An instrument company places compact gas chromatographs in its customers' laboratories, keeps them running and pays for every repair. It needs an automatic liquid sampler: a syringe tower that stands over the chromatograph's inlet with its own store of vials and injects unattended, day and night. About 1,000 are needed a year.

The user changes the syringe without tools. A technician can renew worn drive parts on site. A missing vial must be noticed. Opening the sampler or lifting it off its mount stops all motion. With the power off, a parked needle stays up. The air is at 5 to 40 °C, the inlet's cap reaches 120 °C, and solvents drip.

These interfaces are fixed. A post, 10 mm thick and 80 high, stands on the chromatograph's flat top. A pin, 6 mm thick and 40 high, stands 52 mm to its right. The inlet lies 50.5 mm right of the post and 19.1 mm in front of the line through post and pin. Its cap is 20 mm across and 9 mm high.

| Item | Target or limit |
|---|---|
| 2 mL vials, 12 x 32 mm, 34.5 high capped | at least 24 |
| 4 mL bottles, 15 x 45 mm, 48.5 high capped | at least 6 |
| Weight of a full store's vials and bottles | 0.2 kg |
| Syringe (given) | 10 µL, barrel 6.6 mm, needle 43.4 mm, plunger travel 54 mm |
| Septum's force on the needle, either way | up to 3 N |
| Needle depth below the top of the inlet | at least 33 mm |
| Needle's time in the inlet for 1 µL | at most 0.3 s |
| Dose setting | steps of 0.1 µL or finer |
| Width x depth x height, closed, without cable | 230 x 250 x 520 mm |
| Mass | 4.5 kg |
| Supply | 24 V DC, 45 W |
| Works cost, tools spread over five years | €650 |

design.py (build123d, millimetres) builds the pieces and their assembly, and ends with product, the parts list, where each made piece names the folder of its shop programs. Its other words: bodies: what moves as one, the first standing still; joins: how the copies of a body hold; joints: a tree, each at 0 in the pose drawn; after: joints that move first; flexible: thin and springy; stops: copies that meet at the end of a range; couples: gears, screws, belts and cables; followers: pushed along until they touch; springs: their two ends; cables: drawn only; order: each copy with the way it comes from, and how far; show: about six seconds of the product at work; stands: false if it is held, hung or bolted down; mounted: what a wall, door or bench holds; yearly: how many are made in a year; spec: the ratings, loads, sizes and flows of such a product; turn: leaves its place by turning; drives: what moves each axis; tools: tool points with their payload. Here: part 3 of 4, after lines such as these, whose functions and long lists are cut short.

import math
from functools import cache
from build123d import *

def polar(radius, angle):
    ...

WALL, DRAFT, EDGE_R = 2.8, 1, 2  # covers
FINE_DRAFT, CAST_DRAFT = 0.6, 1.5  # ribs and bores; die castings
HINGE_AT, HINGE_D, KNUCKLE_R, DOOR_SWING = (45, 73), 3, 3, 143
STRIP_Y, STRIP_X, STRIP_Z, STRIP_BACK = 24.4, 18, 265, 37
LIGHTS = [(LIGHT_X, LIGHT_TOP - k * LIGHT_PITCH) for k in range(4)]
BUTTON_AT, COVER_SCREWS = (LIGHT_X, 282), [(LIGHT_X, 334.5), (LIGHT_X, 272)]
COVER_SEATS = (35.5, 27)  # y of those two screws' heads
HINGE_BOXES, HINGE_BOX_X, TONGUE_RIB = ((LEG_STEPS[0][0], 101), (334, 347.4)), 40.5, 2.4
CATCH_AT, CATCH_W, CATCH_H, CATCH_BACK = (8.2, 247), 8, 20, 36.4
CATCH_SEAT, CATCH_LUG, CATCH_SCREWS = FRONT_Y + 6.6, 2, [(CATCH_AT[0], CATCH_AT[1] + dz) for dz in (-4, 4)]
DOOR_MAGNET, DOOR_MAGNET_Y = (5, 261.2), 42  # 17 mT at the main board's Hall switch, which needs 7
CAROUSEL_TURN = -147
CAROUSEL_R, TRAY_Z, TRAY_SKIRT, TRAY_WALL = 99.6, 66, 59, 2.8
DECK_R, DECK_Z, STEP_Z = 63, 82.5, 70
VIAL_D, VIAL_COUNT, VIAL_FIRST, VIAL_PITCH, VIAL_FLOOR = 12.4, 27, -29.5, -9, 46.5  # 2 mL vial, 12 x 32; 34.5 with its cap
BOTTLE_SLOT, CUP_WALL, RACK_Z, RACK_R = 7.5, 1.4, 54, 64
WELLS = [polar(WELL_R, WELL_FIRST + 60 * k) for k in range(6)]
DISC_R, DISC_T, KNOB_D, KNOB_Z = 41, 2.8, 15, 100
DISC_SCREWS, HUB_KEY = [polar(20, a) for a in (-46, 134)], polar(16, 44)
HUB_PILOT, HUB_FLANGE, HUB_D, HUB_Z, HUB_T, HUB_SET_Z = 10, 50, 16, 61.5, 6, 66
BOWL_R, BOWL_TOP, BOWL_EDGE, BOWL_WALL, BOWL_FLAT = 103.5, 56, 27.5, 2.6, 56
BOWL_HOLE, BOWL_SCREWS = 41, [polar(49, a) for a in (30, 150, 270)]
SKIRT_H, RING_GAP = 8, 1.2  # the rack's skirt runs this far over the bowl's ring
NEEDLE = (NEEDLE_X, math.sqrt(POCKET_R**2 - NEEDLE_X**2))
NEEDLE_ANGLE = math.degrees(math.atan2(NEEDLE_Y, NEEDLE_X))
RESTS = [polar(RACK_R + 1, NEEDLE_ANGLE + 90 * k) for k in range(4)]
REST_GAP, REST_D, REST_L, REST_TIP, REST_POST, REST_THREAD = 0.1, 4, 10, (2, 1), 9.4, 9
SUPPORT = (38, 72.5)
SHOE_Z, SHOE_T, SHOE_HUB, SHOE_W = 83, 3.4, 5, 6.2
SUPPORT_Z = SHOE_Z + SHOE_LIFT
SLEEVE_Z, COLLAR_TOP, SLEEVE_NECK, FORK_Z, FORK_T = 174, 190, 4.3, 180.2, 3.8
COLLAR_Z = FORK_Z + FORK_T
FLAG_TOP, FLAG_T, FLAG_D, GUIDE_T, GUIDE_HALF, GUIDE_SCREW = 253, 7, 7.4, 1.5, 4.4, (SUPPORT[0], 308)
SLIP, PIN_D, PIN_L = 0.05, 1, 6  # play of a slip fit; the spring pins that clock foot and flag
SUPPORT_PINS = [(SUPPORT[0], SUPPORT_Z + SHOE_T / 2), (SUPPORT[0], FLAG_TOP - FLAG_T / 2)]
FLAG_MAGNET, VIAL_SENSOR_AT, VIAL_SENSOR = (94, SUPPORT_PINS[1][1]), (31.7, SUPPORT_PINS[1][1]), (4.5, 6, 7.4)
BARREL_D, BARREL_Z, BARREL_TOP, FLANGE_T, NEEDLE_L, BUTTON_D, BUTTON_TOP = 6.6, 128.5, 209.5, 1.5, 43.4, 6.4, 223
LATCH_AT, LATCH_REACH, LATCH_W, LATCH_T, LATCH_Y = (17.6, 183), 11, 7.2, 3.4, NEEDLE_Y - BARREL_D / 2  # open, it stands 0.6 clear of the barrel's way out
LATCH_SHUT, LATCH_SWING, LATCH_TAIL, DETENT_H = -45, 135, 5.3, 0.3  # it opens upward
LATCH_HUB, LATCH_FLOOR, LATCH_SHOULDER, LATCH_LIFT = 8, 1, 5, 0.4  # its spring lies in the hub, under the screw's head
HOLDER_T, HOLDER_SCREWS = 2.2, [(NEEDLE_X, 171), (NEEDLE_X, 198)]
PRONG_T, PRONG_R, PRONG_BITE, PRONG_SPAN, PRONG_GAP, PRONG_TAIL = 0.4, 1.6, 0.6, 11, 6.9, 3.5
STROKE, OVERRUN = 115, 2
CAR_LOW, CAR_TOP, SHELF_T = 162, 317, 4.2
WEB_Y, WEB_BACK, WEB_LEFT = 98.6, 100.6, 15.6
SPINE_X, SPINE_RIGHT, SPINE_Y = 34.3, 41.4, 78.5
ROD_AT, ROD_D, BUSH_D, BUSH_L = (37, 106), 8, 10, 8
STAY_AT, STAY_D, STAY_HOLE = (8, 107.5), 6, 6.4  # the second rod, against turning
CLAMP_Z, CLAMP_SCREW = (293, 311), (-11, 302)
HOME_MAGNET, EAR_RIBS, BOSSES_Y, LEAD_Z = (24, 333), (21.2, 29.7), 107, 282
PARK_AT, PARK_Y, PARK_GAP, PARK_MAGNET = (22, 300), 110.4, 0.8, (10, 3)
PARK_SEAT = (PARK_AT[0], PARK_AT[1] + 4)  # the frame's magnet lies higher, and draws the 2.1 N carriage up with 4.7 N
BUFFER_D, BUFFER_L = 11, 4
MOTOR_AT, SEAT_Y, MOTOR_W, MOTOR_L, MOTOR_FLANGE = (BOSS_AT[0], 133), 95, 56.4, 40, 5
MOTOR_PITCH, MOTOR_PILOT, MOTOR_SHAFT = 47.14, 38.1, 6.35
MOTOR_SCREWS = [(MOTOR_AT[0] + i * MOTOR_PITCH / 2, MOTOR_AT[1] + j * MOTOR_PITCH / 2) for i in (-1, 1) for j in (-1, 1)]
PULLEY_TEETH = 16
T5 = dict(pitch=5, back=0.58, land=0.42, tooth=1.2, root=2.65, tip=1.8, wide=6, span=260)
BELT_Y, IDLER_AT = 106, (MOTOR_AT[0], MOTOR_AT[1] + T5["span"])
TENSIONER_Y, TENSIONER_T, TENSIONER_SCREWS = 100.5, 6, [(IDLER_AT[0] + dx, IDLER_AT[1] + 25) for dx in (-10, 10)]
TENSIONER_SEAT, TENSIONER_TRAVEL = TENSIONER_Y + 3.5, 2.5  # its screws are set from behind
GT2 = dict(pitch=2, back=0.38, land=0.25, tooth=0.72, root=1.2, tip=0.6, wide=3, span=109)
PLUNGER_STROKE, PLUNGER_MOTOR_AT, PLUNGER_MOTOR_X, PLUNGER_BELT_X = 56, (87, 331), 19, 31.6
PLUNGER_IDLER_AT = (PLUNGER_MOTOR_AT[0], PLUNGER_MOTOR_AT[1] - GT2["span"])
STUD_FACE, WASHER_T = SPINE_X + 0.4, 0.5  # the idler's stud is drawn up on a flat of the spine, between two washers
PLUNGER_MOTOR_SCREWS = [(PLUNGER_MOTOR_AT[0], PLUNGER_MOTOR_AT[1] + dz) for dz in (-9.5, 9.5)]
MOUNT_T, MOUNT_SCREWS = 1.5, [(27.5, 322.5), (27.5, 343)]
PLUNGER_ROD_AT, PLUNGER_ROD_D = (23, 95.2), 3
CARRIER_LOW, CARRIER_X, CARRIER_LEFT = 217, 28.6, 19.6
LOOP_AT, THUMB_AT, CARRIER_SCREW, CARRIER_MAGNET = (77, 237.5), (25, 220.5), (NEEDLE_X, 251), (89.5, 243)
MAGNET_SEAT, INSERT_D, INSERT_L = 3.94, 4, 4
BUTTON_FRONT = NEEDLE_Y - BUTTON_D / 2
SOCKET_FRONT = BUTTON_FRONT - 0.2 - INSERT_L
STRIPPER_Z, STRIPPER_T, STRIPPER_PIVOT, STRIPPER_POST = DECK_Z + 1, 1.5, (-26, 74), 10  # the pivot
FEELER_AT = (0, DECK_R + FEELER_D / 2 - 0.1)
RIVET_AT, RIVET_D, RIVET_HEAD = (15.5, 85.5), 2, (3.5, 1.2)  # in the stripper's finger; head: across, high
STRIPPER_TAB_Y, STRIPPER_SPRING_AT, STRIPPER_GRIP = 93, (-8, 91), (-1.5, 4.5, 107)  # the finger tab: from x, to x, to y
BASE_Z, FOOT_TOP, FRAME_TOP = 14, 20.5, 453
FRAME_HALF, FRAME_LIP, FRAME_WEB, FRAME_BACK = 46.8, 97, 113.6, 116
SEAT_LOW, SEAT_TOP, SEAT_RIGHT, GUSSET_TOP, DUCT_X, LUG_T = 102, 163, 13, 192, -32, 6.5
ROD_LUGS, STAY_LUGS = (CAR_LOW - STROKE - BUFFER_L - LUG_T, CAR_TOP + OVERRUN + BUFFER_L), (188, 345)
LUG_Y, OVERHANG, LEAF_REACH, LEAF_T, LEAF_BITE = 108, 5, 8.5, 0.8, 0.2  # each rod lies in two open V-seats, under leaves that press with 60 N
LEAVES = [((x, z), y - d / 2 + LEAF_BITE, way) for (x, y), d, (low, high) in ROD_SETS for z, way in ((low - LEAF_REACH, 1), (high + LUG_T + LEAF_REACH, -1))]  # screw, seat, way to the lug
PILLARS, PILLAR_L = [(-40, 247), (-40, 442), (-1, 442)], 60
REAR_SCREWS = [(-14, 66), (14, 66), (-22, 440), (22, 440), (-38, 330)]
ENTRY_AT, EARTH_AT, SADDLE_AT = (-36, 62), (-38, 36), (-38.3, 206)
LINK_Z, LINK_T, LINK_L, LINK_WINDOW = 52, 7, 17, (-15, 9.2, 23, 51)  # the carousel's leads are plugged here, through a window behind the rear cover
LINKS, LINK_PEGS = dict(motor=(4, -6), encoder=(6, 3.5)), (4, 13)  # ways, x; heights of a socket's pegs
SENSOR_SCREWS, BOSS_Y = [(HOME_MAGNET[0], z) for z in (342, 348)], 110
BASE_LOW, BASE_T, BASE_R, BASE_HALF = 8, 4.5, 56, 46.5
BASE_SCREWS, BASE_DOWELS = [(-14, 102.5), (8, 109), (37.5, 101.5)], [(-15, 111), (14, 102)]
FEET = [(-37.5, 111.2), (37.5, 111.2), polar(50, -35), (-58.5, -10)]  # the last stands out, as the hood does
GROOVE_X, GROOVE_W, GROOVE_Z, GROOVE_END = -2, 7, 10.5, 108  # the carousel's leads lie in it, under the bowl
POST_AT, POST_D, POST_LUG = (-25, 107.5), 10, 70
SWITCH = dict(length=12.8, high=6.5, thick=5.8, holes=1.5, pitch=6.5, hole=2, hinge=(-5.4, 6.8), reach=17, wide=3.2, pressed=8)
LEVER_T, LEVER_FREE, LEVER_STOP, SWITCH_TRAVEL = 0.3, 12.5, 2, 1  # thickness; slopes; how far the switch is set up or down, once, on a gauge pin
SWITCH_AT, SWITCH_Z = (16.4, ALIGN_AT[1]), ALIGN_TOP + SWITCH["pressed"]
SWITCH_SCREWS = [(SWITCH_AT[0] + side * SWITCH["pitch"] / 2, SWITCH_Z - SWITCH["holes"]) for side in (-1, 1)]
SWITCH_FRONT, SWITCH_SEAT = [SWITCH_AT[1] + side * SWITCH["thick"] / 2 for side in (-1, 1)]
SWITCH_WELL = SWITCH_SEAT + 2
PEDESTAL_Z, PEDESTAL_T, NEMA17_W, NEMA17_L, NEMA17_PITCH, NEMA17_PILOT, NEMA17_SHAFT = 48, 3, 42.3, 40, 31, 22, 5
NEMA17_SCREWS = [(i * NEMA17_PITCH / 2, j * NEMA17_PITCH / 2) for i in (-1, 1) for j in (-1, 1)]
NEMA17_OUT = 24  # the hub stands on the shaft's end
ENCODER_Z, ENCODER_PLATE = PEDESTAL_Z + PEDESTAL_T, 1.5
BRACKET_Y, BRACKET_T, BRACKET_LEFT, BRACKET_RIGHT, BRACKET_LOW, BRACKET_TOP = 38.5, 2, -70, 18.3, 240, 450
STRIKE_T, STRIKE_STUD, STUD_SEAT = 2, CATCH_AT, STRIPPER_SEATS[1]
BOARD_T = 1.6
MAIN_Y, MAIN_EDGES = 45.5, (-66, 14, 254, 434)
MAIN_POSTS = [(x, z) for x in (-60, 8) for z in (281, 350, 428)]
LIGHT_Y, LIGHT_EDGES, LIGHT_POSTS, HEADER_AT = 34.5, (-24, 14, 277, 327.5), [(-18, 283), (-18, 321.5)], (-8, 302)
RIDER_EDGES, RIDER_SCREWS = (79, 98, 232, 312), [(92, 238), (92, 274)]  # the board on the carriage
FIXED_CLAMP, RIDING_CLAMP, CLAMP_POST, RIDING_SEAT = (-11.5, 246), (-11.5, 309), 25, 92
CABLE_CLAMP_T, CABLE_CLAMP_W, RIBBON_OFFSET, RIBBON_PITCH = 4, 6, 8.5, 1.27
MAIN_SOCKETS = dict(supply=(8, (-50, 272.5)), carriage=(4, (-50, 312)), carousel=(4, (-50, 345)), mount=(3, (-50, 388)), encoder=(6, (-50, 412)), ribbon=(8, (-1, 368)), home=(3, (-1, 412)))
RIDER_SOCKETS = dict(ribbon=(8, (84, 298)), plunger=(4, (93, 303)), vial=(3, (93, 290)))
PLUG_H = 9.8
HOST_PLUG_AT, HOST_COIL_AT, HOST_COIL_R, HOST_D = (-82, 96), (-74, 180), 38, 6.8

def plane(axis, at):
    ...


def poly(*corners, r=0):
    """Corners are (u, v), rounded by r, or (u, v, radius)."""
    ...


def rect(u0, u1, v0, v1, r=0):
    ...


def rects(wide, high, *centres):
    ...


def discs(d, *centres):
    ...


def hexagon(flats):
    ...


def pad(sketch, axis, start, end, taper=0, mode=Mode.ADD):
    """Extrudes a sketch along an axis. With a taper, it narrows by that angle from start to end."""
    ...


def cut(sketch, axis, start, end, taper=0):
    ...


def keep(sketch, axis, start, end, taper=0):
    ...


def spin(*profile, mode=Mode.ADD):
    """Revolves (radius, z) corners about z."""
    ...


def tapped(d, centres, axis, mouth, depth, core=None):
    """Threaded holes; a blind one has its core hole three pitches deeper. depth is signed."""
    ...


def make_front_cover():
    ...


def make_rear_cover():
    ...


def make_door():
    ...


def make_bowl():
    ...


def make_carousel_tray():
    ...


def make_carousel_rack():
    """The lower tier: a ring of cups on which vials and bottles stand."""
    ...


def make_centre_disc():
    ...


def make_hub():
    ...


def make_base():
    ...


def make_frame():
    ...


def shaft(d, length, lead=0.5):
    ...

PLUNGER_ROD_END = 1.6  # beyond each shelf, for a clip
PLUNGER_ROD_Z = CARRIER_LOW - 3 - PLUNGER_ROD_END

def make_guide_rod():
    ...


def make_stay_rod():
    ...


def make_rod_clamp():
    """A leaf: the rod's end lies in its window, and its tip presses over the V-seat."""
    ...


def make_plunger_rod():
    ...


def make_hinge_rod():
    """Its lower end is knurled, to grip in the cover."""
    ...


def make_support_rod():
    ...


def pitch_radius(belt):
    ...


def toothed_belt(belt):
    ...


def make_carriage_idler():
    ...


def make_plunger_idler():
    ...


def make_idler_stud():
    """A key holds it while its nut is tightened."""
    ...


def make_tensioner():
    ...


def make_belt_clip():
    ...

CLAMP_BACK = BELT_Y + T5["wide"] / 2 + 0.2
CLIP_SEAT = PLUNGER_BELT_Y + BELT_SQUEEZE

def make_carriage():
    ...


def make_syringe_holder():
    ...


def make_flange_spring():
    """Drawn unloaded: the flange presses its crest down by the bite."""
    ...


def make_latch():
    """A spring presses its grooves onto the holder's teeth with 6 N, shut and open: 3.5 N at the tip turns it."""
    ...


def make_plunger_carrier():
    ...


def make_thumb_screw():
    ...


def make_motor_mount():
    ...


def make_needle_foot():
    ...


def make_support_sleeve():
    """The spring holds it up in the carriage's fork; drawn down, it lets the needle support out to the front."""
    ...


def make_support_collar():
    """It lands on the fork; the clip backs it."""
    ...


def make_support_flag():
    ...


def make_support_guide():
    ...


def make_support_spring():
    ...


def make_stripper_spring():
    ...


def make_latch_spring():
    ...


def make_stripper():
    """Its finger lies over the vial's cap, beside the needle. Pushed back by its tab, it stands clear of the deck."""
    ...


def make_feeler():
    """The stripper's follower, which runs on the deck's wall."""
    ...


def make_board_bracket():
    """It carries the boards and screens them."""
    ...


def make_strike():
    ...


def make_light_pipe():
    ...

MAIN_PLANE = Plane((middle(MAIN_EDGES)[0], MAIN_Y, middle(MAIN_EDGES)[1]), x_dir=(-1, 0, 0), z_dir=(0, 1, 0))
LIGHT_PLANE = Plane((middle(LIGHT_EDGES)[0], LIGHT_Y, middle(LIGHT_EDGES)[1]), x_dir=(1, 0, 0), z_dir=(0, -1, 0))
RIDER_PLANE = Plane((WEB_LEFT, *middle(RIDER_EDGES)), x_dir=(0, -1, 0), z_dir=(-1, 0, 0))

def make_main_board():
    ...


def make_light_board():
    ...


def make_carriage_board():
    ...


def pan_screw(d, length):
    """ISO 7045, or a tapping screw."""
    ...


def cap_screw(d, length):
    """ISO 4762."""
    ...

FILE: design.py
def make_latch_screw():
    """A low-head shoulder screw; its origin is the shoulder's end."""
    with BuildPart() as screw:
        pad(discs(3), "z", 0, -7)
        pad(discs(3.98), "z", 0, LATCH_SHOULDER)
        pad(discs(7), "z", LATCH_SHOULDER, LATCH_SHOULDER + 2)
        cut(hexagon(2), "z", LATCH_SHOULDER + 2, LATCH_SHOULDER + 0.5)
    return screw.part


def make_button_screw():
    """ISO 7380 M3 x 8."""
    with BuildPart() as screw:
        spin((0, -8), (1.15, -8), (1.5, -7.64), (1.5, 0), (2.85, 0), (2.85, 0.25), (2.6, 0.66), (1.15, 1.65), (0, 1.65))
        cut(hexagon(2), "z", 1.65, 0.6)
    return screw.part


def make_stripper_screw():
    """A shoulder screw with a knurled head; its origin is the shoulder's end."""
    with BuildPart() as screw:
        pad(discs(3), "z", 0, -7)
        pad(discs(3.98), "z", 0, STRIPPER_POST)
        pad(discs(9) - discs(0.8, *[polar(4.5, a) for a in range(0, 360, 20)]), "z", STRIPPER_POST, STRIPPER_POST + 4)
    return screw.part


@cache
def set_screw(d, length):
    with BuildPart() as screw:
        spin((0, -length), (0.38 * d, -length), (d / 2, 0.12 * d - length), (d / 2, 0), (0, 0))
        cut(hexagon(d / 2), "z", 0, -0.4 * length)
    return screw.part


def make_rest_screw():
    """A set screw; its origin is the end of its nylon tip."""
    tip, out = REST_TIP
    with BuildPart() as screw:
        pad(discs(REST_D), "z", out, REST_L)
        chamfer(screw.edges().filter_by(GeomType.CIRCLE), 0.4)
        pad(discs(tip), "z", 0, out)
        cut(hexagon(2), "z", REST_L, REST_L - 2.5)
    return screw.part


@cache
def ring(bore, outside, high):
    with BuildPart() as part:
        pad(discs(outside) - discs(bore), "z", 0, high)
    return part.part


@cache
def hex_nut(d):
    flats, high = {2: (4, 1.6), 3: (5.5, 2.4)}[d]
    with BuildPart() as nut:
        pad(hexagon(flats) - discs(d), "z", 0, high)
    return nut.part


def make_insert():
    with BuildPart() as insert:
        pad(discs(INSERT_D) - discs(3), "z", 0, -INSERT_L)
    return insert.part


def make_clinch_nut():
    with BuildPart() as nut:
        spin((1.5, -0.9), (2.1, -0.9), (2.1, 0), (3.15, 0), (3.15, 1.5), (1.5, 1.5))
    return nut.part


def make_spring_pin():
    with BuildPart() as pin:
        pad(discs(PIN_D) - discs(PIN_D - 0.4) - rect(0, PIN_D, -0.05, 0.05), "z", -PIN_L / 2, PIN_L / 2)
    return pin.part


def make_e_clip():
    with BuildPart() as clip:
        pad(discs(6) - discs(2.3) - rect(0, 4, -1, 1), "z", 0, 0.6)
    return clip.part


def make_pillar():
    with BuildPart() as pillar:
        pad(hexagon(5.5), "z", 0, PILLAR_L)
        pad(discs(3), "z", 0, -6)
        tapped(3, [(0, 0)], "z", PILLAR_L, -7)
    return pillar.part


def make_rubber_foot():
    with BuildPart() as foot:
        pad(discs(10), "z", 0, -BASE_LOW, 7)
        pad(discs(4), "z", 0, 10)
    return foot.part


def make_rivet():
    """As set, with two round heads."""
    head, high = RIVET_HEAD
    radius = (head**2 / 4 + high**2) / (2 * high)
    with BuildPart() as rivet:
        with Locations((0, 0, high - radius)):
            Sphere(radius)
        keep(discs(2 * head), "z", 0, 2 * high)
        mirror(about=plane("z", -STRIPPER_T / 2))
        pad(discs(RIVET_D), "z", 0, -STRIPPER_T)
    return rivet.part


def make_stripper_bush():
    with BuildPart() as bush:
        spin((2.02, 0), (2.7, 0), (2.7, STRIPPER_T), (3.5, STRIPPER_T), (3.5, STRIPPER_POST - 0.25), (2.02, STRIPPER_POST - 0.25))
    return bush.part


# Motors: the flange's face lies on z = 0, the shaft points to +z, its flat to +y.
def motor_shaft(d, out, flat, inside=7):
    with BuildPart() as spindle:
        pad(discs(d), "z", -inside, out)
        chamfer(spindle.edges().group_by(Axis.Z)[-1], 0.3)
        cut(rect(-d, d, d / 2 - 0.5, d), "z", out - flat, out)
    return spindle.part


def nema17_outline():
    with BuildSketch() as outline:
        Rectangle(NEMA17_W, NEMA17_W)
        chamfer(outline.vertices(), 4.5)
    return outline.sketch


def make_carousel_motor_caps():
    with BuildPart() as caps:
        pad(nema17_outline(), "z", 0, -8)
        pad(nema17_outline(), "z", 9 - NEMA17_L, -NEMA17_L)
        pad(discs(NEMA17_PILOT), "z", 0, 2)
        cut(discs(NEMA17_SHAFT + 0.1), "z", 2, -7.2)
        tapped(3, NEMA17_SCREWS, "z", 0, -4.5)
    return caps.part


def make_carousel_motor_stator():
    with BuildPart() as stator:
        pad(nema17_outline(), "z", -8, 9 - NEMA17_L)
    return stator.part


def make_encoder_plate():
    with BuildPart() as plate:
        pad(rect(-19.5, 19.5, -19.5, 19.5, r=3.5) - discs(3.3, *NEMA17_SCREWS) - discs(NEMA17_SHAFT + 1), "z", 0, ENCODER_PLATE)
    return plate.part


def make_encoder_case():
    with BuildPart() as case:
        pad(discs(36) + rect(-5, 5, 0, 21), "z", ENCODER_PLATE, 9.5)
        cut(discs(31), "z", ENCODER_PLATE, 8.3)
        cut(discs(NEMA17_SHAFT + 1), "z", 0, 9.5)
    return case.part


def make_encoder_wheel():
    with BuildPart() as wheel:
        spin((NEMA17_SHAFT / 2, 1.7), (4.5, 1.7), (4.5, 4), (14, 4), (14, 4.5), (4.5, 4.5), (4.5, 8.1), (NEMA17_SHAFT / 2, 8.1))
    return wheel.part


def make_carriage_motor_caps():
    half, holes = MOTOR_W / 2, [(x - MOTOR_AT[0], z - MOTOR_AT[1]) for x, z in MOTOR_SCREWS]
    with BuildPart() as caps:
        pad(rect(-half, half, -half, half, r=4.5) - discs(5.1, *holes), "z", 0, -MOTOR_FLANGE)
        pad(discs(MOTOR_W), "z", 9 - MOTOR_L, -MOTOR_L)
        fillet(caps.edges().group_by(Axis.Z)[0], 1.5)
        pad(discs(MOTOR_PILOT), "z", 0, 1.6)
        cut(discs(MOTOR_SHAFT + 0.1), "z", 1.6, -4.2)
    return caps.part


def make_carriage_motor_stator():
    with BuildPart() as stator:
        pad(discs(MOTOR_W - 0.4), "z", -MOTOR_FLANGE, 9 - MOTOR_L)
    return stator.part


def make_plunger_motor_case():
    with BuildPart() as case:
        pad(discs(26), "z", 0, -32)
        chamfer(case.edges().filter_by(GeomType.CIRCLE), 0.5)
        pad(discs(10), "z", 0, 1.5)
        cut(discs(4.1), "z", 1.5, -7.2)
        tapped(2.5, [(-9.5, 0), (9.5, 0)], "z", 0, -4.5)
    return case.part


def timing_pulley(belt, bore, flange_d, flange_t, gap, hub_d, hub_l, screw):
    """The belt's middle lies on z = 0, the hub toward +z, its set screw toward +y."""
    tip, half = pitch_radius(belt) - belt["land"] - 0.06, gap / 2
    with BuildSketch() as teeth:
        Circle(tip)
        with PolarLocations(tip, PULLEY_TEETH, 180 / PULLEY_TEETH):
            add(poly((0.2, belt["root"] / 2 + 0.2), (-belt["tooth"] - 0.1, belt["tip"] / 2), (-belt["tooth"] - 0.1, -belt["tip"] / 2), (0.2, -belt["root"] / 2 - 0.2)), mode=Mode.SUBTRACT)
    with BuildPart() as pulley:
        pad(teeth.sketch, "z", -half, half)
        for way in (-1, 1):
            pad(discs(flange_d), "z", way * half, way * (half + flange_t))
        pad(discs(hub_d), "z", half + flange_t, half + flange_t + hub_l)
        cut(discs(bore), "z", -hub_l * 2, hub_l * 2)
        tapped(screw, [(0, half + flange_t + hub_l / 2)], "y", 0, hub_d)
    return pulley.part


def make_syringe_barrel():
    length = BARREL_TOP - BARREL_Z
    with BuildPart() as barrel:
        pad(discs(BARREL_D), "z", 0, length)
        fillet(barrel.edges().group_by(Axis.Z)[0], 1.2)
        pad(discs(11.5) & rects(12, 7.6, (0, 0)), "z", length - FLANGE_T, length)
        cut(discs(0.5), "z", 0, length)
        cut(discs(0.72), "z", 0, 11)
    return barrel.part


def make_syringe_needle():
    with BuildPart() as needle:
        spin((0.06, -NEEDLE_L), (0.23, -NEEDLE_L), (0.36, 14 - NEEDLE_L), (0.36, 11), (0.06, 11))
    return needle.part


def make_syringe_plunger():
    top = BUTTON_TOP - BARREL_Z
    with BuildPart() as plunger:
        spin((0, 11.1), (0.23, 11.1), (0.23, top - 11), (0.9, top - 11), (0.9, top - 5), (BUTTON_D / 2, top - 5), (BUTTON_D / 2, top), (0, top))
    return plunger.part


def make_catch():
    """A magnet between two steel poles in a black housing; the poles end on z = 0."""
    deep, holes = CATCH_BACK - CATCH_SEAT, [(0, z - CATCH_AT[1]) for _, z in CATCH_SCREWS]
    with BuildPart() as catch:
        pad(rects(CATCH_W, CATCH_H, (0, 0)) - discs(2.5, *holes), "z", 1, deep)
        cut(discs(4.6, *holes), "z", 1, deep - CATCH_LUG)
        pad(rects(1, CATCH_H - 5, (-3, 0), (3, 0)), "z", 0, 1)
    return catch.part


def xh_length(ways):
    return 2.5 * (ways - 1) + 4.9


@cache
def socket(ways):
    """JST XH, upright: the ways lie along y, the key slot at +x."""
    with BuildPart() as shell:
        pad(rects(5.75, xh_length(ways), (0, 0)), "z", 0, 7)
        cut(rects(4.1, xh_length(ways) - 1.6, (0, 0)) + rects(2, 1.5, (2.5, 1.25 * (ways - 1))), "z", 7, 2)
    return shell.part


@cache
def plug(ways):
    with BuildPart() as housing:
        pad(rects(4.14, xh_length(ways) - 1.6, (0, 0)) + rects(1, 1.2, (2.4, 1.25 * (ways - 1))), "z", 2, PLUG_H)
        pad(rects(5.2, xh_length(ways) - 0.2, (0, 0)), "z", PLUG_H - 1, PLUG_H)
    return housing.part


HEADER_PINS = [(0, 2.54 * (k - 3.5)) for k in range(8)]


def make_pin_header():
    with BuildPart() as header:
        pad(rects(2.5, 20.3, (0, 0)), "z", 0, 2.5)
        pad(rects(0.64, 0.64, *HEADER_PINS), "z", 2.5, 8.5)
    return header.part


def make_pin_socket():
    with BuildPart() as strip:
        pad(rects(2.5, 20.8, (0, 0)), "z", 0, 8.5)
        cut(rects(0.7, 0.7, *HEADER_PINS), "z", 8.5, 2)
    return strip.part


def snap_peg(hole):
    """For the frame's web."""
    r, web = hole / 2, FRAME_BACK - FRAME_WEB
    with BuildPart() as peg:
        spin((0, 0), (r - 0.05, 0), (r - 0.05, -web), (r + 0.35, -web), (r - 0.3, -web - 1), (0, -web - 1))
    return peg.part


def link_width(ways):
    return 1.5 * ways + 0.85


def link_nose(ways, play):
    """Seen along the way in, with its key."""
    half = link_width(ways) / 2 - 0.8 + play
    return poly((-half, 0.8 - play), (half, 0.8 - play), (half, LINK_T - 2), (half - 1.2, LINK_T - 0.8 + play), (-half, LINK_T - 0.8 + play))


def link_socket(ways):
    """Wire to wire, two rows at 3 mm; it lies on z = 0 by two snap pegs, its mouth toward -y."""
    with BuildPart() as shell:
        pad(rect(-link_width(ways) / 2, link_width(ways) / 2, 0, LINK_L), "z", 0, LINK_T)
        cut(link_nose(ways, 0), "y", 0, 8)
        add([Pos(0, y) * snap_peg(3) for y in LINK_PEGS])
    return shell.part


def link_plug(ways):
    with BuildPart() as housing:
        pad(rect(-link_width(ways) / 2, link_width(ways) / 2, -8, 0), "z", 0.4, LINK_T)
        pad(link_nose(ways, 0.02), "y", 0, 7.8)
    return housing.part


def make_cable_clamp():
    """It folds over the flat cable, and its screw draws it shut."""
    with BuildPart() as clamp:
        pad(rect(-3.2, RIBBON_OFFSET + 7, -CABLE_CLAMP_W / 2, CABLE_CLAMP_W / 2, r=1) - discs(3.2), "z", 0, CABLE_CLAMP_T)
        cut(rects(8 * RIBBON_PITCH, 1, (RIBBON_OFFSET, CABLE_CLAMP_T / 2)), "y", -CABLE_CLAMP_W, CABLE_CLAMP_W)
    return clamp.part


def make_switch_case():
    """Its foot lies on z = 0, its lever toward +z."""
    half, holes = SWITCH["length"] / 2, [(side * SWITCH["pitch"] / 2, SWITCH["holes"]) for side in (-1, 1)]
    with BuildPart() as case:
        pad(rect(-half, half, 0, SWITCH["high"], r=0.4) - discs(SWITCH["hole"], *holes), "y", -SWITCH["thick"] / 2, SWITCH["thick"] / 2)
        cut(discs(1.3, SWITCH["hinge"]), "y", -SWITCH["wide"] / 2 - 0.1, SWITCH["wide"] / 2 + 0.1)
    return case.part


def make_switch_lever():
    with BuildPart() as lever:
        pad(Pos(*SWITCH["hinge"]) * Rot(0, 0, LEVER_FREE) * (discs(1.2) + rect(0, SWITCH["reach"], -LEVER_T / 2, LEVER_T / 2)), "y", -SWITCH["wide"] / 2, SWITCH["wide"] / 2)
    return lever.part


def make_align_switch_case():
    with BuildPart() as case:
        pad(rects(6, 6, (0, 0)), "z", 0, 3.5)
        cut(discs(3.6), "z", 3.5, 2)
    return case.part


def make_align_switch_button():
    with BuildPart() as button:
        pad(discs(3.5), "z", 2.3, 7)
    return button.part


def make_home_sensor():
    with BuildPart() as sensor:
        pad(rect(-5, 5, -5, 19, r=1) - discs(2.2, *[(0, z - HOME_MAGNET[1]) for _, z in SENSOR_SCREWS]), "z", 0, 3)
    return sensor.part


def make_vial_sensor():
    wide, high, long = VIAL_SENSOR
    with BuildPart() as sensor:
        pad(rects(wide, high, (0, 0)), "z", 0, long)
        pad(rect(-wide / 2 - 1, wide / 2, -high / 2 - 1, high / 2 + 1), "z", 0, -1.2)
    return sensor.part


def make_strain_relief():
    panel = FRAME_BACK - FRAME_WEB
    with BuildPart() as bushing:
        spin((3.45, -9.6), (5.1, -9.6), (6.4, -panel), (5.95, -panel), (5.95, 0), (7.5, 0), (7.5, 6.4, 0.8), (3.45, 6.4))
        for way in (-1, 1):
            cut(rect(-8, 8, way * 5.35, way * 8), "z", 0, -10)
    return bushing.part


def make_earth_terminal():
    with BuildPart() as terminal:
        pad(discs(6) + rect(0, 7, -1.6, 1.6) - discs(3.2), "z", 0, 0.8)
        pad(discs(3.6, (0, 1.8)), "x", 5.5, 12)
    return terminal.part


def make_wire_saddle():
    with BuildPart() as saddle:
        pad(rect(-5.5, 5.5, 0, 11.5, r=1.5) - rect(-4.6, 4.6, 1.2, 10.6, r=0.8) - rect(-0.3, 0.3, 10, 12), "y", -2.5, 2.5)
        add(snap_peg(4))
    return saddle.part


def make_host_plug():
    """The ribbed plug for the chromatograph, lying on the floor; the cable leaves toward +y."""
    with BuildPart() as body:
        pad(rect(-14, 14, 1.5, 12.5, r=1), "y", -20, 14)
        for y in (4, 8, 12):
            pad(rect(-16, 16, 0, 14, r=1.5), "y", y, y + 2)
        cut(rects(2, 2, *[(3 * k - 10.5, z) for k in range(8) for z in (5.4, 8.6)]), "y", -20, -14)
    return body.part


# ---------------------------------------------------------------- assembly
UP, DOWN, FRONT, BACK, LEFT, RIGHT = (0, 0, 1), (0, 0, -1), (0, -1, 0), (0, 1, 0), (-1, 0, 0), (1, 0, 0)


def point(at, level, way=UP):
    """Two coordinates across a way, and one along it."""
    place = list(at)
    place.insert([abs(w) for w in way].index(1), level)
    return place


def seat(at, level, way=UP, side=None):
    """The place of a part whose z points along way, and whose y points along side."""
    side = side or (BACK if way in (UP, DOWN) else UP)
    return Plane(point(at, level, way), x_dir=Vector(side).cross(Vector(way)), z_dir=way).location


ORIGIN, TURNED = (0, 0), Location((0, 0, 0), (0, 0, CAROUSEL_TURN))
MAIN_TOP, LIGHT_FACE, RIDER_TOP = MAIN_Y + BOARD_T, LIGHT_Y - BOARD_T, WEB_LEFT - BOARD_T
BRACKET_BACK, HUB_TOP = BRACKET_Y + BRACKET_T, DECK_Z - TRAY_WALL
NUT_FACE = SPINE_X + 2.5 + (WEB_BACK - PLUNGER_IDLER_AT[0]) * math.tan(math.radians(FINE_DRAFT))
FIXED_SEAT = BRACKET_Y + CLAMP_POST

if __name__ == "__main__":
    foot, dowel, washer, magnet = make_rubber_foot(), shaft(3, 8, 0.3), ring(3.2, 7, WASHER_T), shaft(4, 2, 0.1)
    pillar, clinch_nut, light_pipe, belt_clip = make_pillar(), make_clinch_nut(), make_light_pipe(), make_belt_clip()
    leaf, leaf_screw, e_clip, spring_pin, cable_clamp = make_rod_clamp(), make_button_screw(), make_e_clip(), make_spring_pin(), make_cable_clamp()
    buffer, park_magnet, rest_screw = ring(ROD_D - 0.3, BUFFER_D, BUFFER_L), shaft(*PARK_MAGNET, 0.15), make_rest_screw()
    carriage_pulley, plunger_pulley = seat(MOTOR_AT, BELT_Y, BACK), seat(PLUNGER_MOTOR_AT, PLUNGER_BELT_X, LEFT, FRONT)
    mount_switch = seat(SWITCH_AT, SWITCH_Z, DOWN, FRONT)
    motor_link, encoder_link = [seat((x, LINK_Z), FRAME_WEB, FRONT) for _, x in LINKS.values()]
    assembly = Compound(children=[
        # base and carousel
        Location() * make_base(),  # Base-1
        *[seat(at, BASE_LOW) * foot for at in FEET],  # Rubber foot
        *[seat(at, BASE_LOW + 1) * dowel for at in BASE_DOWELS],  # Base dowel
        seat(ORIGIN, PEDESTAL_Z) * make_carousel_motor_caps(),  # Carousel motor caps-1
        seat(ORIGIN, PEDESTAL_Z) * make_carousel_motor_stator(),  # Carousel motor stator-1
        TURNED * seat(ORIGIN, PEDESTAL_Z) * motor_shaft(NEMA17_SHAFT, NEMA17_OUT, 15),  # Carousel motor shaft-1
        seat(ORIGIN, ENCODER_Z) * make_encoder_plate(),  # Encoder plate-1
        seat(ORIGIN, ENCODER_Z) * make_encoder_case(),  # Encoder case-1
        seat(ORIGIN, ENCODER_Z) * make_encoder_wheel(),  # Encoder wheel-1
        *[seat(at, ENCODER_Z + ENCODER_PLATE) * pan_screw(3, 8) for at in NEMA17_SCREWS],  # Carousel motor screw
        Location() * make_bowl(),  # Bowl-1
        *[seat(at, BASE_Z + BOWL_WALL) * pan_screw(4, 8) for at in BOWL_SCREWS],  # Bowl screw
        *[seat(at, RACK_Z - SKIRT_H - REST_GAP, DOWN) * rest_screw for at in RESTS],  # Rest screw
        TURNED * make_hub(),  # Hub-1
        TURNED * seat((0, HUB_SET_Z), NEMA17_SHAFT / 2 + 4.5, BACK) * set_screw(3, 5),  # Hub set screw-1
        TURNED * seat(HUB_KEY, HUB_TOP - HUB_T) * dowel,  # Hub key-1
        TURNED * make_carousel_tray(),  # Carousel tray-1
        TURNED * make_carousel_rack(),  # Carousel rack-1
        *[TURNED * seat(at, RACK_Z + 2) * pan_screw(2.9, 9.5) for at in WELLS],  # Rack screw
        TURNED * seat(ORIGIN, DECK_Z) * make_centre_disc(),  # Centre disc-1
        *[TURNED * seat(at, DECK_Z + DISC_T) * pan_screw(3, 10) for at in DISC_SCREWS],  # Disc screw
        # frame and carriage drive
        Location() * make_frame(),  # Frame-1
        *[seat(at, BASE_Z - BASE_T, DOWN) * cap_screw(4, 10) for at in BASE_SCREWS],  # Frame screw
        seat(ROD_AT, ROD_LUGS[0] - OVERHANG) * make_guide_rod(),  # Guide rod-1
        seat(STAY_AT, STAY_LUGS[0] - OVERHANG) * make_stay_rod(),  # Stay rod-1
        *[seat(at, level, FRONT, (0, 0, way)) * leaf for at, level, way in LEAVES],  # Rod clamp
        *[seat(at, level - LEAF_T, FRONT) * leaf_screw for at, level, _ in LEAVES],  # Rod clamp screw
        *[seat(ROD_AT, z) * buffer for z in (ROD_LUGS[0] + LUG_T, ROD_LUGS[1] - BUFFER_L)],  # Buffer
        seat(PARK_SEAT, PARK_Y + PARK_GAP, BACK) * park_magnet,  # Park magnet-1
        seat(MOTOR_AT, SEAT_Y, BACK) * make_carriage_motor_caps(),  # Carriage motor caps-1
        seat(MOTOR_AT, SEAT_Y, BACK) * make_carriage_motor_stator(),  # Carriage motor stator-1
        seat(MOTOR_AT, SEAT_Y, BACK) * motor_shaft(MOTOR_SHAFT, 21, 15, 4),  # Carriage motor shaft-1
        *[seat(at, SEAT_Y - MOTOR_FLANGE, FRONT) * cap_screw(4, 10) for at in MOTOR_SCREWS],  # Carriage motor screw
        carriage_pulley * timing_pulley(T5, MOTOR_SHAFT, 28, 1, 7, 16, 6, 3),  # Carriage pulley-1
        carriage_pulley * seat((0, 7.5), MOTOR_SHAFT / 2 + 4.5, BACK) * set_screw(3, 5),  # Carriage pulley screw-1
        carriage_pulley * toothed_belt(T5),  # Carriage belt-1
        Location() * make_tensioner(),  # Tensioner-1
        *[seat(at, TENSIONER_SEAT, BACK) * washer for at in TENSIONER_SCREWS],  # Tensioner washer
        *[seat(at, TENSIONER_SEAT + WASHER_T, BACK) * pan_screw(3, 8) for at in TENSIONER_SCREWS],  # Tensioner screw
        seat(IDLER_AT, TENSIONER_Y, BACK) * ring(5.2, 8, 3),  # Idler spacer-1
        seat(IDLER_AT, BELT_Y - 2.5, BACK) * ring(5, 8.5, 5),  # Idler bearing inner-1
        seat(IDLER_AT, BELT_Y - 2.5, BACK) * ring(8.6, 16, 5),  # Idler bearing outer-1
        seat(IDLER_AT, BELT_Y, BACK) * make_carriage_idler(),  # Carriage idler-1
        seat(IDLER_AT, BELT_Y + 2.5, BACK) * cap_screw(5, 14),  # Idler screw-1
        # carriage and plunger drive
        Location() * make_carriage(),  # Carriage-1
        *[seat(ROD_AT, z) * ring(ROD_D + 0.04, BUSH_D, BUSH_L) for z in (CAR_LOW, CAR_TOP - BUSH_L)],  # Guide bush
        seat(HOME_MAGNET, 106.5, BACK) * magnet,  # Magnet-1
        seat(CARRIER_MAGNET, CARRIER_LEFT, RIGHT) * magnet,  # Magnet-2
        seat(PARK_AT, PARK_Y, FRONT) * park_magnet,  # Park magnet-2
        seat(CLAMP_SCREW, CLAMP_BACK, BACK, DOWN) * belt_clip,  # Belt clip-1
        seat(CARRIER_SCREW, CLIP_SEAT, FRONT) * belt_clip,  # Belt clip-2
        seat(CLAMP_SCREW, CLAMP_BACK + 1, BACK) * pan_screw(2.2, 6.5),  # Clip screw-1
        seat(CARRIER_SCREW, CLIP_SEAT - 1, FRONT) * pan_screw(2.2, 6.5),  # Clip screw-2
        Location() * make_motor_mount(),  # Motor mount-1
        *[seat(at, WEB_Y - MOUNT_T, FRONT) * pan_screw(2.9, 9.5) for at in MOUNT_SCREWS],  # Mount screw
        seat(PLUNGER_MOTOR_AT, PLUNGER_MOTOR_X, RIGHT, FRONT) * make_plunger_motor_case(),  # Plunger motor case-1
        seat(PLUNGER_MOTOR_AT, PLUNGER_MOTOR_X, RIGHT, FRONT) * motor_shaft(4, 15, 12),  # Plunger motor shaft-1
        *[seat(at, PLUNGER_MOTOR_X + MOUNT_T, RIGHT) * pan_screw(2.5, 5) for at in PLUNGER_MOTOR_SCREWS],  # Plunger motor screw
        plunger_pulley * timing_pulley(GT2, 4, 13, 0.75, 3.5, 10, 4.5, 2),  # Plunger pulley-1
        plunger_pulley * seat((0, 4.75), 4.5, BACK) * set_screw(2, 3),  # Plunger pulley screw-1
        seat(PLUNGER_MOTOR_AT, PLUNGER_BELT_X, RIGHT, DOWN) * toothed_belt(GT2),  # Plunger belt-1
        seat(PLUNGER_IDLER_AT, PLUNGER_BELT_X, LEFT) * make_plunger_idler(),  # Plunger idler-1
        seat(PLUNGER_IDLER_AT, STUD_FACE - WASHER_T, LEFT) * make_idler_stud(),  # Idler stud-1
        *[seat(PLUNGER_IDLER_AT, x, RIGHT) * washer for x in (STUD_FACE - WASHER_T, NUT_FACE)],  # Idler washer
        seat(PLUNGER_IDLER_AT, NUT_FACE + WASHER_T, RIGHT) * hex_nut(3),  # Idler nut-1
        seat(PLUNGER_ROD_AT, PLUNGER_ROD_Z) * make_plunger_rod(),  # Plunger rod-1
        seat(PLUNGER_ROD_AT, PLUNGER_ROD_Z + PLUNGER_ROD_END, DOWN, FRONT) * e_clip,  # Plunger rod clip-1
        seat(PLUNGER_ROD_AT, CAR_TOP, UP, LEFT) * e_clip,  # Plunger rod clip-2
        Location() * make_plunger_carrier(),  # Plunger carrier-1
        seat(THUMB_AT, SOCKET_FRONT, FRONT) * make_insert(),  # Carrier insert-1
        seat(THUMB_AT, BUTTON_FRONT, FRONT) * make_thumb_screw(),  # Thumb screw-1
        RIDER_PLANE.location * make_carriage_board(),  # Carriage board-1
        *[seat(at, RIDER_TOP, LEFT) * pan_screw(2, 5) for at in RIDER_SCREWS],  # Carriage board screw
        # syringe and needle support
        Location() * make_syringe_holder(),  # Syringe holder-1
        seat(HOLDER_SCREWS[1], WEB_Y - HOLDER_T, FRONT) * make_flange_spring(),  # Flange spring-1
        *[seat(at, WEB_Y - HOLDER_T - under, FRONT) * pan_screw(2.9, 9.5) for at, under in zip(HOLDER_SCREWS, (0, PRONG_T))],  # Holder screw
        seat(NEEDLE, BARREL_Z) * make_syringe_barrel(),  # Syringe barrel-1
        seat(NEEDLE, BARREL_Z) * make_syringe_needle(),  # Syringe needle-1
        seat(NEEDLE, BARREL_Z) * make_syringe_plunger(),  # Syringe plunger-1
        seat(LATCH_AT, LATCH_Y, FRONT) * Rot(0, 0, LATCH_SHUT) * make_latch(),  # Latch-1
        seat(LATCH_AT, LATCH_Y - LATCH_FLOOR, FRONT) * make_latch_spring(),  # Latch spring-1
        seat(LATCH_AT, LATCH_Y, FRONT) * make_latch_screw(),  # Latch screw-1
        seat(SUPPORT, SUPPORT_Z) * make_support_rod(),  # Support rod-1
        Location() * make_needle_foot(),  # Needle foot-1
        seat(SUPPORT, SUPPORT_Z + SHOE_HUB) * make_support_spring(),  # Support spring-1
        seat(SUPPORT, SLEEVE_Z) * make_support_sleeve(),  # Support sleeve-1
        seat(SUPPORT, COLLAR_Z) * make_support_collar(),  # Support collar-1
        seat(SUPPORT, COLLAR_TOP, UP, LEFT) * e_clip,  # Support clip-1

        Location() * make_support_flag(),  # Support flag-1
        *[seat(at, SUPPORT[1], FRONT) * spring_pin for at in SUPPORT_PINS],  # Support pin
        seat(FLAG_MAGNET, SUPPORT[0] - 1, RIGHT) * magnet,  # Magnet-3
        seat(VIAL_SENSOR_AT, WEB_BACK, FRONT) * make_vial_sensor(),  # Vial sensor-1
        Location() * make_support_guide(),  # Support guide-1
        seat(GUIDE_SCREW, SPINE_Y - GUIDE_T, FRONT) * pan_screw(2.9, 9.5),  # Guide screw-1
        # stripper
        Location() * make_stripper(),  # Stripper-1
        seat(STRIPPER_PIVOT, STRIPPER_Z) * make_stripper_bush(),  # Stripper bush-1
        seat(STRIPPER_PIVOT, STRIPPER_Z + STRIPPER_POST, DOWN) * make_stripper_screw(),  # Stripper screw-1
        seat(STRIPPER_SPRING_AT, STRIPPER_TAB_Y - STRIPPER_T, BACK) * shaft(3, 6, 0.1),  # Spring stud-1
        seat(STRIPPER_SPRING_AT, STRIPPER_TAB_Y, BACK) * make_stripper_spring(),  # Stripper spring-1
        seat(RIVET_AT, STRIPPER_Z + STRIPPER_T) * make_rivet(),  # Stripper rivet-1
        seat(FEELER_AT, STRIPPER_Z) * make_feeler(),  # Feeler-1
        seat(FEELER_AT, STRIPPER_Z + STRIPPER_T) * pan_screw(2.2, 6.5),  # Feeler screw-1
        # boards, sensors and wiring
        *[seat(at, BRACKET_BACK + PILLAR_L, FRONT) * pillar for at in PILLARS],  # Pillar
        Location() * make_board_bracket(),  # Board bracket-1
        *[seat(at, BRACKET_Y, FRONT) * pan_screw(3, 6) for at in PILLARS],  # Bracket screw
        *[seat(at, BRACKET_Y, BACK) * ring(3, 4.2, 7) for at in MAIN_POSTS],  # Main standoff
        *[seat(at, BRACKET_BACK, FRONT) * ring(3, 4.2, 6) for at in LIGHT_POSTS],  # Light standoff
        *[seat(at, BRACKET_BACK, BACK) * clinch_nut for at in COVER_SCREWS],  # Clinch nut
        Location() * make_strike(),  # Strike-1
        seat(STRIKE_STUD, BRACKET_Y - STRIKE_T, BACK) * shaft(3, 8, 0.1),  # Strike stud-1
        seat(STRIKE_STUD, BRACKET_BACK, BACK, RIGHT) * hex_nut(3),  # Strike nut-1
        MAIN_PLANE.location * make_main_board(),  # Main board-1
        *[seat(at, MAIN_TOP, BACK) * pan_screw(3, 6) for at in MAIN_POSTS],  # Main board screw
        LIGHT_PLANE.location * make_light_board(),  # Light board-1
        *[seat(at, LIGHT_FACE, FRONT) * pan_screw(3, 6) for at in LIGHT_POSTS],  # Light board screw
        seat(HEADER_AT, MAIN_Y, FRONT) * make_pin_header(),  # Pin header-1
        seat(HEADER_AT, LIGHT_Y, BACK) * make_pin_socket(),  # Pin socket-1
        seat(BUTTON_AT, LIGHT_FACE, FRONT) * make_align_switch_case(),  # Align switch case-1
        seat(BUTTON_AT, LIGHT_FACE, FRONT) * make_align_switch_button(),  # Align switch button-1
        mount_switch * make_switch_case(),  # Mounting switch case-1
        mount_switch * make_switch_lever(),  # Mounting switch lever-1
        *[seat(at, SWITCH_WELL, BACK) * pan_screw(2, 10) for at in SWITCH_SCREWS],  # Switch screw
        *[seat(at, SWITCH_FRONT, FRONT) * hex_nut(2) for at in SWITCH_SCREWS],  # Switch nut
        seat(HOME_MAGNET, FRAME_WEB, FRONT) * make_home_sensor(),  # Home sensor-1
        *[seat(at, FRAME_WEB - 3, FRONT) * pan_screw(2, 5) for at in SENSOR_SCREWS],  # Sensor screw
        *[seat(at, MAIN_TOP, BACK) * socket(3) for ways, at in MAIN_SOCKETS.values() if ways == 3],  # Socket 3
        *[seat(at, MAIN_TOP, BACK) * plug(3) for ways, at in MAIN_SOCKETS.values() if ways == 3],  # Plug 3
        *[seat(at, MAIN_TOP, BACK) * socket(4) for ways, at in MAIN_SOCKETS.values() if ways == 4],  # Socket 4
        *[seat(at, MAIN_TOP, BACK) * plug(4) for ways, at in MAIN_SOCKETS.values() if ways == 4],  # Plug 4
        *[seat(at, MAIN_TOP, BACK) * socket(6) for ways, at in MAIN_SOCKETS.values() if ways == 6],  # Socket 6
        *[seat(at, MAIN_TOP, BACK) * plug(6) for ways, at in MAIN_SOCKETS.values() if ways == 6],  # Plug 6
        seat(MAIN_SOCKETS["ribbon"][1], MAIN_TOP, BACK) * socket(8),  # Socket 8-1
        seat(MAIN_SOCKETS["ribbon"][1], MAIN_TOP, BACK) * plug(8),  # Plug 8-1
        seat(RIDER_SOCKETS["ribbon"][1], RIDER_TOP, LEFT) * socket(8),  # Socket 8-2
        seat(RIDER_SOCKETS["ribbon"][1], RIDER_TOP, LEFT) * plug(8),  # Plug 8-2
        seat(MAIN_SOCKETS["supply"][1], MAIN_TOP, BACK) * socket(8),  # Socket 8-3
        seat(MAIN_SOCKETS["supply"][1], MAIN_TOP, BACK) * plug(8),  # Plug 8-3
        seat(RIDER_SOCKETS["plunger"][1], RIDER_TOP, LEFT) * socket(4),  # Plunger socket-1
        seat(RIDER_SOCKETS["plunger"][1], RIDER_TOP, LEFT) * plug(4),  # Plunger plug-1
        seat(RIDER_SOCKETS["vial"][1], RIDER_TOP, LEFT) * socket(3),  # Vial socket-1
        seat(RIDER_SOCKETS["vial"][1], RIDER_TOP, LEFT) * plug(3),  # Vial plug-1
        motor_link * link_socket(4),  # Motor socket-1
        motor_link * link_plug(4),  # Motor plug-1
        encoder_link * link_socket(6),  # Encoder socket-1
        encoder_link * link_plug(6),  # Encoder plug-1
        seat(FIXED_CLAMP, BRACKET_Y, BACK) * ring(3, 4.2, CLAMP_POST),  # Clamp standoff-1
        seat(FIXED_CLAMP, FIXED_SEAT, BACK) * cable_clamp,  # Cable clamp-1
        seat(FIXED_CLAMP, FIXED_SEAT + CABLE_CLAMP_T, BACK) * pan_screw(3, 10),  # Fixed clamp screw-1
        seat(RIDING_CLAMP, RIDING_SEAT, FRONT, DOWN) * cable_clamp,  # Cable clamp-2
        seat(RIDING_CLAMP, RIDING_SEAT - CABLE_CLAMP_T, FRONT) * pan_screw(2.9, 9.5),  # Riding clamp screw-1
        seat(EARTH_AT, BOSS_Y, FRONT, LEFT) * make_earth_terminal(),  # Earth terminal-1
        seat(EARTH_AT, BOSS_Y - 0.8, FRONT) * pan_screw(3, 6),  # Earth screw-1
        seat(SADDLE_AT, FRAME_WEB, FRONT) * make_wire_saddle(),  # Wire saddle-1
        seat(ENTRY_AT, FRAME_BACK, BACK) * make_strain_relief(),  # Strain relief-1
        seat(HOST_PLUG_AT, 0) * make_host_plug(),  # Host plug-1
        # covers and door
        Location() * make_front_cover(),  # Front cover-1
        *[seat(at, STRIP_Y + WALL, FRONT) * light_pipe for at in LIGHTS],  # Light pipe
        seat(COVER_SCREWS[0], COVER_SEATS[0], FRONT) * pan_screw(3, 8),  # Upper cover screw-1
        seat(COVER_SCREWS[1], COVER_SEATS[1], FRONT) * pan_screw(3, 16),  # Lower cover screw-1
        Location() * make_rear_cover(),  # Rear cover-1
        *[seat(at, FRAME_BACK + 1.8, BACK) * pan_screw(3, 6) for at in REAR_SCREWS],  # Rear cover screw
        Location() * make_door(),  # Door-1
        seat(CATCH_AT, CATCH_BACK, FRONT) * make_catch(),  # Door catch-1
        *[seat(at, CATCH_SEAT + CATCH_LUG, BACK) * pan_screw(2.2, 6.5) for at in CATCH_SCREWS],  # Catch screw
        seat(DOOR_MAGNET, DOOR_MAGNET_Y, FRONT) * magnet,  # Magnet-4
        seat(HINGE_AT, HINGE_BOXES[0][0]) * make_hinge_rod(),  # Hinge rod-1
    ])


# ---------------------------------------------------------------- product
def made(material, finish, *names, **more):
    return {name: {"folder": name.lower().replace(" ", "_"), "material": material, "finish": finish, **more} for name in names}


def standard(size, *names, **more):
    return {name: {"bought": size, **more} for name in names}


def unit(sold_as, material, finish, grams, *threads):
    return {"bought": sold_as, "material": material, "finish": finish, "grams": grams, **({"threads": list(threads)} if threads else {})}


def thread(d, start, end, male=False):
    return {"male": male, "d": d, "pitch": {2: 0.4, 2.5: 0.45, 3: 0.5, 4: 0.7}[d], "from": list(start), "to": list(end)}


def copies(name, count):
    return [f"{name}-{k + 1}" for k in range(count)]


def one(*names):
    return [f"{name}-1" for name in names]


def put(names, way=None, travel=30, **more):
    return {"put": names, **({"from": way, "travel": travel} if way else {}), **more}


def hinge(name, on, at, axis, **more):
    return {"name": name, "type": "hinge", "on": on, "moves": name, "at": at, "axis": axis, **more}


def slide(name, on, at, axis, travel, **more):
    return {"name": name, "type": "slide", "on": on, "moves": name, "at": at, "axis": axis, "range": travel, **more}


def run(body, *stations):
    """Stations of a cable on one body, each a place and a direction."""
    return [[body, list(place), list(way)] for place, way in stations]


def to_socket(name, lane):
    """Up a lane behind the main board, and into a plug."""
    x, z = MAIN_SOCKETS[name][1]
    return run("frame", ((x, lane, z - 12), UP), ((x, MAIN_TOP + PLUG_H, z), FRONT))


def through_duct(x, y):
    """Behind the motor seat and through the wire saddle."""
    return run("frame", ((x, y, SEAT_LOW), UP), ((x, y, SADDLE_AT[1] + 3), UP))


def over_post(y):
    """Across the tower's foot, between the mounting post and the stripper's arm."""
    return run("frame", ((-6, y, 77.5), (-1, 0, 0.4)), ((POST_AT[0], y, 86.5), (-1, 0, 0.2)))


def to_link(name, x):
    """Along the base's groove, up through the frame's foot, and into a plug."""
    level = GROOVE_Z + 1.6
    return run("frame", ((x, 48, level), BACK), ((x, 98, level), BACK), ((x, 106, 21), UP), ((LINKS[name][1], FRAME_WEB - LINK_T / 2, LINK_Z - 8), UP))


def from_link(name):
    return run("frame", ((LINKS[name][1], FRAME_WEB - LINK_T / 2, LINK_Z + LINK_L), UP))


def ribbon_core(k):
    """One core of the flat cable. It bends only in the loop between its clamps, which is 106 long."""
    (x, z), (y, level) = MAIN_SOCKETS["ribbon"][1], RIDER_SOCKETS["ribbon"][1]
    across, way, half = RIBBON_PITCH * (k - 3.5), 2.5 * (k - 3.5), CABLE_CLAMP_W / 2
    lane, fixed, riding, top = FIXED_CLAMP[0] - RIBBON_OFFSET + across, FIXED_SEAT + CABLE_CLAMP_T / 2, RIDING_SEAT - CABLE_CLAMP_T / 2, RIDING_CLAMP[1] + half
    return (
        run("frame", ((x, MAIN_TOP + PLUG_H, z - way), BACK), *[((lane, fixed, height), DOWN) for height in (z - 34, FIXED_CLAMP[1] + half, FIXED_CLAMP[1] - half)])
        + run(
            "carriage", ((lane, riding, RIDING_CLAMP[1] - half), UP), ((lane, riding, top), UP), ((lane, (riding + y) / 2, top + 3), FRONT), ((lane, y, top - 2), DOWN),
            ((RIDING_CLAMP[0] + 2, y, level + across), RIGHT), ((RIDER_TOP - PLUG_H, y, level + way), RIGHT),
        )
    )


def host_coil(quarters=14):
    """The spare length of the host cable lies coiled behind the tower."""
    x, y = HOST_COIL_AT
    turns = [(180 - 90 * k, HOST_D / 2 + (HOST_D + 0.4) * k / 4) for k in range(quarters + 1)]
    return run("frame", *[((x + polar(HOST_COIL_R, a)[0], y + polar(HOST_COIL_R, a)[1], z), (*polar(1, a - 90), 0.03)) for a, z in turns])


def cable(d, finish, *runs):
    return {"d": d, "finish": finish, "through": [station for part in runs for station in part]}


IVORY, BLUE, WHITE, BLACK = "#e4e1d6 plastic", "#6fa8c4 plastic", "white plastic", "black plastic"
NEMA17 = "NEMA stepper motor 17, 42 x 40, D shaft 5, 0.42 N m, 1.7 A"
NEMA23 = "NEMA stepper motor 23, round body 56 x 40, D shaft 6.35, 0.55 N m, 1.4 A"
SMALL_STEPPER = "hybrid stepper motor, round 26 x 32, D shaft 4, 0.05 N m, 0.6 A"
ENCODER = "optical kit encoder for NEMA 17, 500 lines (2000 counts) and index, 5 V"
SYRINGE = "autosampler syringe 10 microlitres, barrel 6.6, cemented cone needle 43.4"
MOUNTING_SWITCH = "snap switch 12.8 x 6.5 x 5.8 with a long hinge lever, 17, for M2 screws, 3 A, solder lugs"
TACT_SWITCH = "tactile switch 6 x 6 x 7, 1.6 N"
GAP_UNDER_NEEDLE = round(NEEDLE_ANGLE - CAROUSEL_TURN - 360, 1)
SAMPLE_UNDER_NEEDLE = GAP_UNDER_NEEDLE - VIAL_FIRST - 6 * VIAL_PITCH  # the seventh vial
CARRIAGE_RATIO, PLUNGER_RATIO = [360 / (PULLEY_TEETH * belt["pitch"]) for belt in (T5, GT2)]
MAIN_SOCKET_COPIES = copies("Socket 3", 2) + copies("Socket 4", 2) + ["Socket 6-1", "Socket 8-1", "Socket 8-3"]
MAIN_PLUG_COPIES = [name.replace("Socket", "Plug") for name in MAIN_SOCKET_COPIES]
RIDER_SOCKET_COPIES, RIDER_PLUG_COPIES = ["Socket 8-2", "Plunger socket-1", "Vial socket-1"], ["Plug 8-2", "Plunger plug-1", "Vial plug-1"]
LINK_SOCKET_COPIES, LINK_PLUG_COPIES = one("Motor socket", "Encoder socket"), one("Motor plug", "Encoder plug")
MOUNTING_LEVER_AT = (SWITCH_AT[0] + SWITCH["hinge"][0], SWITCH_AT[1], SWITCH_Z - SWITCH["hinge"][1])
INJECT, ON_CAP, IN_VIAL = STROKE - OVERRUN, SHOE_Z - VIAL_FLOOR - 34.5, 33  # the carriage's travels; the needle support's in a vial
WIRES = "#8d8f92 plastic"

product = {
    "name": "Automatic liquid sampler for a gas chromatograph",
    "yearly": 1000,
    "pieces": {
        **made("PC-ABS V0", IVORY, "Front cover", "Rear cover"),
        **made("PC", "#2a2830 smoked clear plastic", "Door"),
        **made("PBT-GF30", BLUE, "Carousel tray", "Carousel rack"),
        **made("PBT-GF30", BLACK, "Centre disc", "Latch"),
        **made("PBT-GF30", "#5d7a2e plastic", "Syringe holder"),
        **made("PPS-GF40", "#b9a578 plastic", "Carriage"),
        **made("PPS-GF40", "#8f9096 plastic", "Needle foot", "Bowl"),
        **made("acetal (POM)", WHITE, "Plunger carrier", "Support flag", "Support guide", "Plunger idler", "Feeler"),
        **made("acrylic", "clear", "Light pipe"),
        **made("aluminium A380", "aluminium", "Base", "Frame"),
        **made("aluminium 6061-T6", "aluminium", "Hub", "Carriage idler"),
        **made("galvanised steel DX51D", "zinc steel", "Board bracket"),
        **made("hardened shaft steel", "polished steel", "Guide rod", "Stay rod"),
        **made("stainless steel 303", "stainless steel", "Plunger rod", "Hinge rod", "Support rod", "Idler stud"),
        **made("stainless steel 303", "stainless steel", "Thumb screw", threads=[thread(3, (0, 0, 0), (0, 0, 6), True)]),
        **made("stainless steel 304", "stainless steel", "Stripper", "Belt clip", "Support spring", "Stripper spring", "Latch spring"),
        **made("stainless spring steel 301", "stainless steel", "Rod clamp", "Flange spring", flexible=True),
        **made("steel DC01", "zinc steel", "Motor mount", "Strike"),
        **made("structural steel S355", "zinc steel", "Tensioner"),
        **made("brass C360", "brass", "Support sleeve", "Support collar"),
        **made("FR4", "green plastic", "Main board", "Light board", "Carriage board"),
        **standard("ISO7045 M2x5", "Carriage board screw", "Sensor screw"),
        **standard("ISO7045 M2x10", "Switch screw"),
        **standard("ISO7045 M2.5x5", "Plunger motor screw"),
        **standard("ISO7045 M3x6", "Bracket screw", "Main board screw", "Light board screw", "Rear cover screw", "Earth screw"),
        **standard("ISO7045 M3x8", "Carousel motor screw", "Upper cover screw", "Tensioner screw"),
        **standard("ISO7045 M3x10", "Disc screw", "Fixed clamp screw"),
        **standard("ISO7045 M3x16", "Lower cover screw"),
        **standard("ISO7045 M4x8", "Bowl screw"),
        **standard("ISO4762 M4x10", "Frame screw", "Carriage motor screw"),
        **standard("ISO4762 M5x14", "Idler screw"),
        **standard("ISO7380 M3x8", "Rod clamp screw"),
        **standard("ISO4026 M2x3", "Plunger pulley screw"),
        **standard("ISO4026 M3x5", "Hub set screw", "Carriage pulley screw"),
        **standard("TAPPING 2.2x6.5", "Clip screw", "Feeler screw", "Catch screw"),
        **standard("TAPPING 2.9x9.5", "Rack screw", "Mount screw", "Holder screw", "Guide screw", "Riding clamp screw"),
        **standard("ISO2338 3x8", "Base dowel", "Hub key"),
        **standard("ISO4032 M2", "Switch nut"),
        **standard("ISO4032 M3", "Idler nut", "Strike nut"),
        **standard("ISO7089 M3", "Tensioner washer", "Idler washer"),
        **standard("DIN6799 2.3", "Support clip", "Plunger rod clip"),
        **standard("BEARING 625", "Idler bearing inner", "Idler bearing outer"),
        **standard("MAGNET 4x2", "Magnet"),
        **standard("MAGNET 10x3", "Park magnet"),
        **standard("STANDOFF M3x7", "Main standoff"),
        **standard("STANDOFF M3x6", "Light standoff"),
        **standard("STANDOFF M3x25", "Clamp standoff"),
        **standard("CLINCH M3", "Clinch nut"),
        **standard("STUD M3x6", "Spring stud"),
        **standard("RIVET 2x1.5", "Stripper rivet"),
        **standard("STUD M3x8", "Strike stud"),
        **standard("INSERT M3x4", "Carrier insert"),
        "Rubber foot": unit("rubber foot with stud 10 x 8, M4 x 10", "rubber", "black rubber", 2, thread(4, (0, 0, 0), (0, 0, 10), True)),
        "Carousel motor caps": unit(NEMA17, "die-cast aluminium", "aluminium", 53, *[thread(3, (x, y, 0), (x, y, -4.5)) for x, y in NEMA17_SCREWS]),
        "Carousel motor stator": unit(NEMA17, "laminated steel", "black paint", 222),
        "Carousel motor shaft": unit(NEMA17, "steel", "polished steel", 5),
        "Encoder plate": unit(ENCODER, "aluminium", "aluminium", 5),
        "Encoder case": unit(ENCODER, "PC", BLACK, 5),
        "Encoder wheel": unit(ENCODER, "aluminium", "aluminium", 2),
        "Carriage motor caps": unit(NEMA23, "die-cast aluminium", "#55575a paint", 90),
        "Carriage motor stator": unit(NEMA23, "laminated steel", "black paint", 384),
        "Carriage motor shaft": unit(NEMA23, "steel", "polished steel", 6),
        "Plunger motor case": unit(SMALL_STEPPER, "steel", "stainless steel", 83, *[thread(2.5, (x, 0, 0), (x, 0, -4.5)) for x in (-9.5, 9.5)]),
        "Plunger motor shaft": unit(SMALL_STEPPER, "steel", "polished steel", 2),
        "Carriage pulley": unit("timing pulley T5, 16 teeth, 6 mm belt, bore 6.35", "aluminium 6061", "aluminium", 14, thread(3, (0, MOTOR_SHAFT / 2, 7.5), (0, 8, 7.5))),
        "Plunger pulley": unit("timing pulley GT2, 16 teeth, 3 mm belt, bore 4", "aluminium 6061", "aluminium", 2, thread(2, (0, 2, 4.75), (0, 5, 4.75))),
        "Carriage belt": {**unit("timing belt T5, 6 wide, endless, 600 long, 120 teeth", "rubber", "black rubber", 8), "flexible": True},
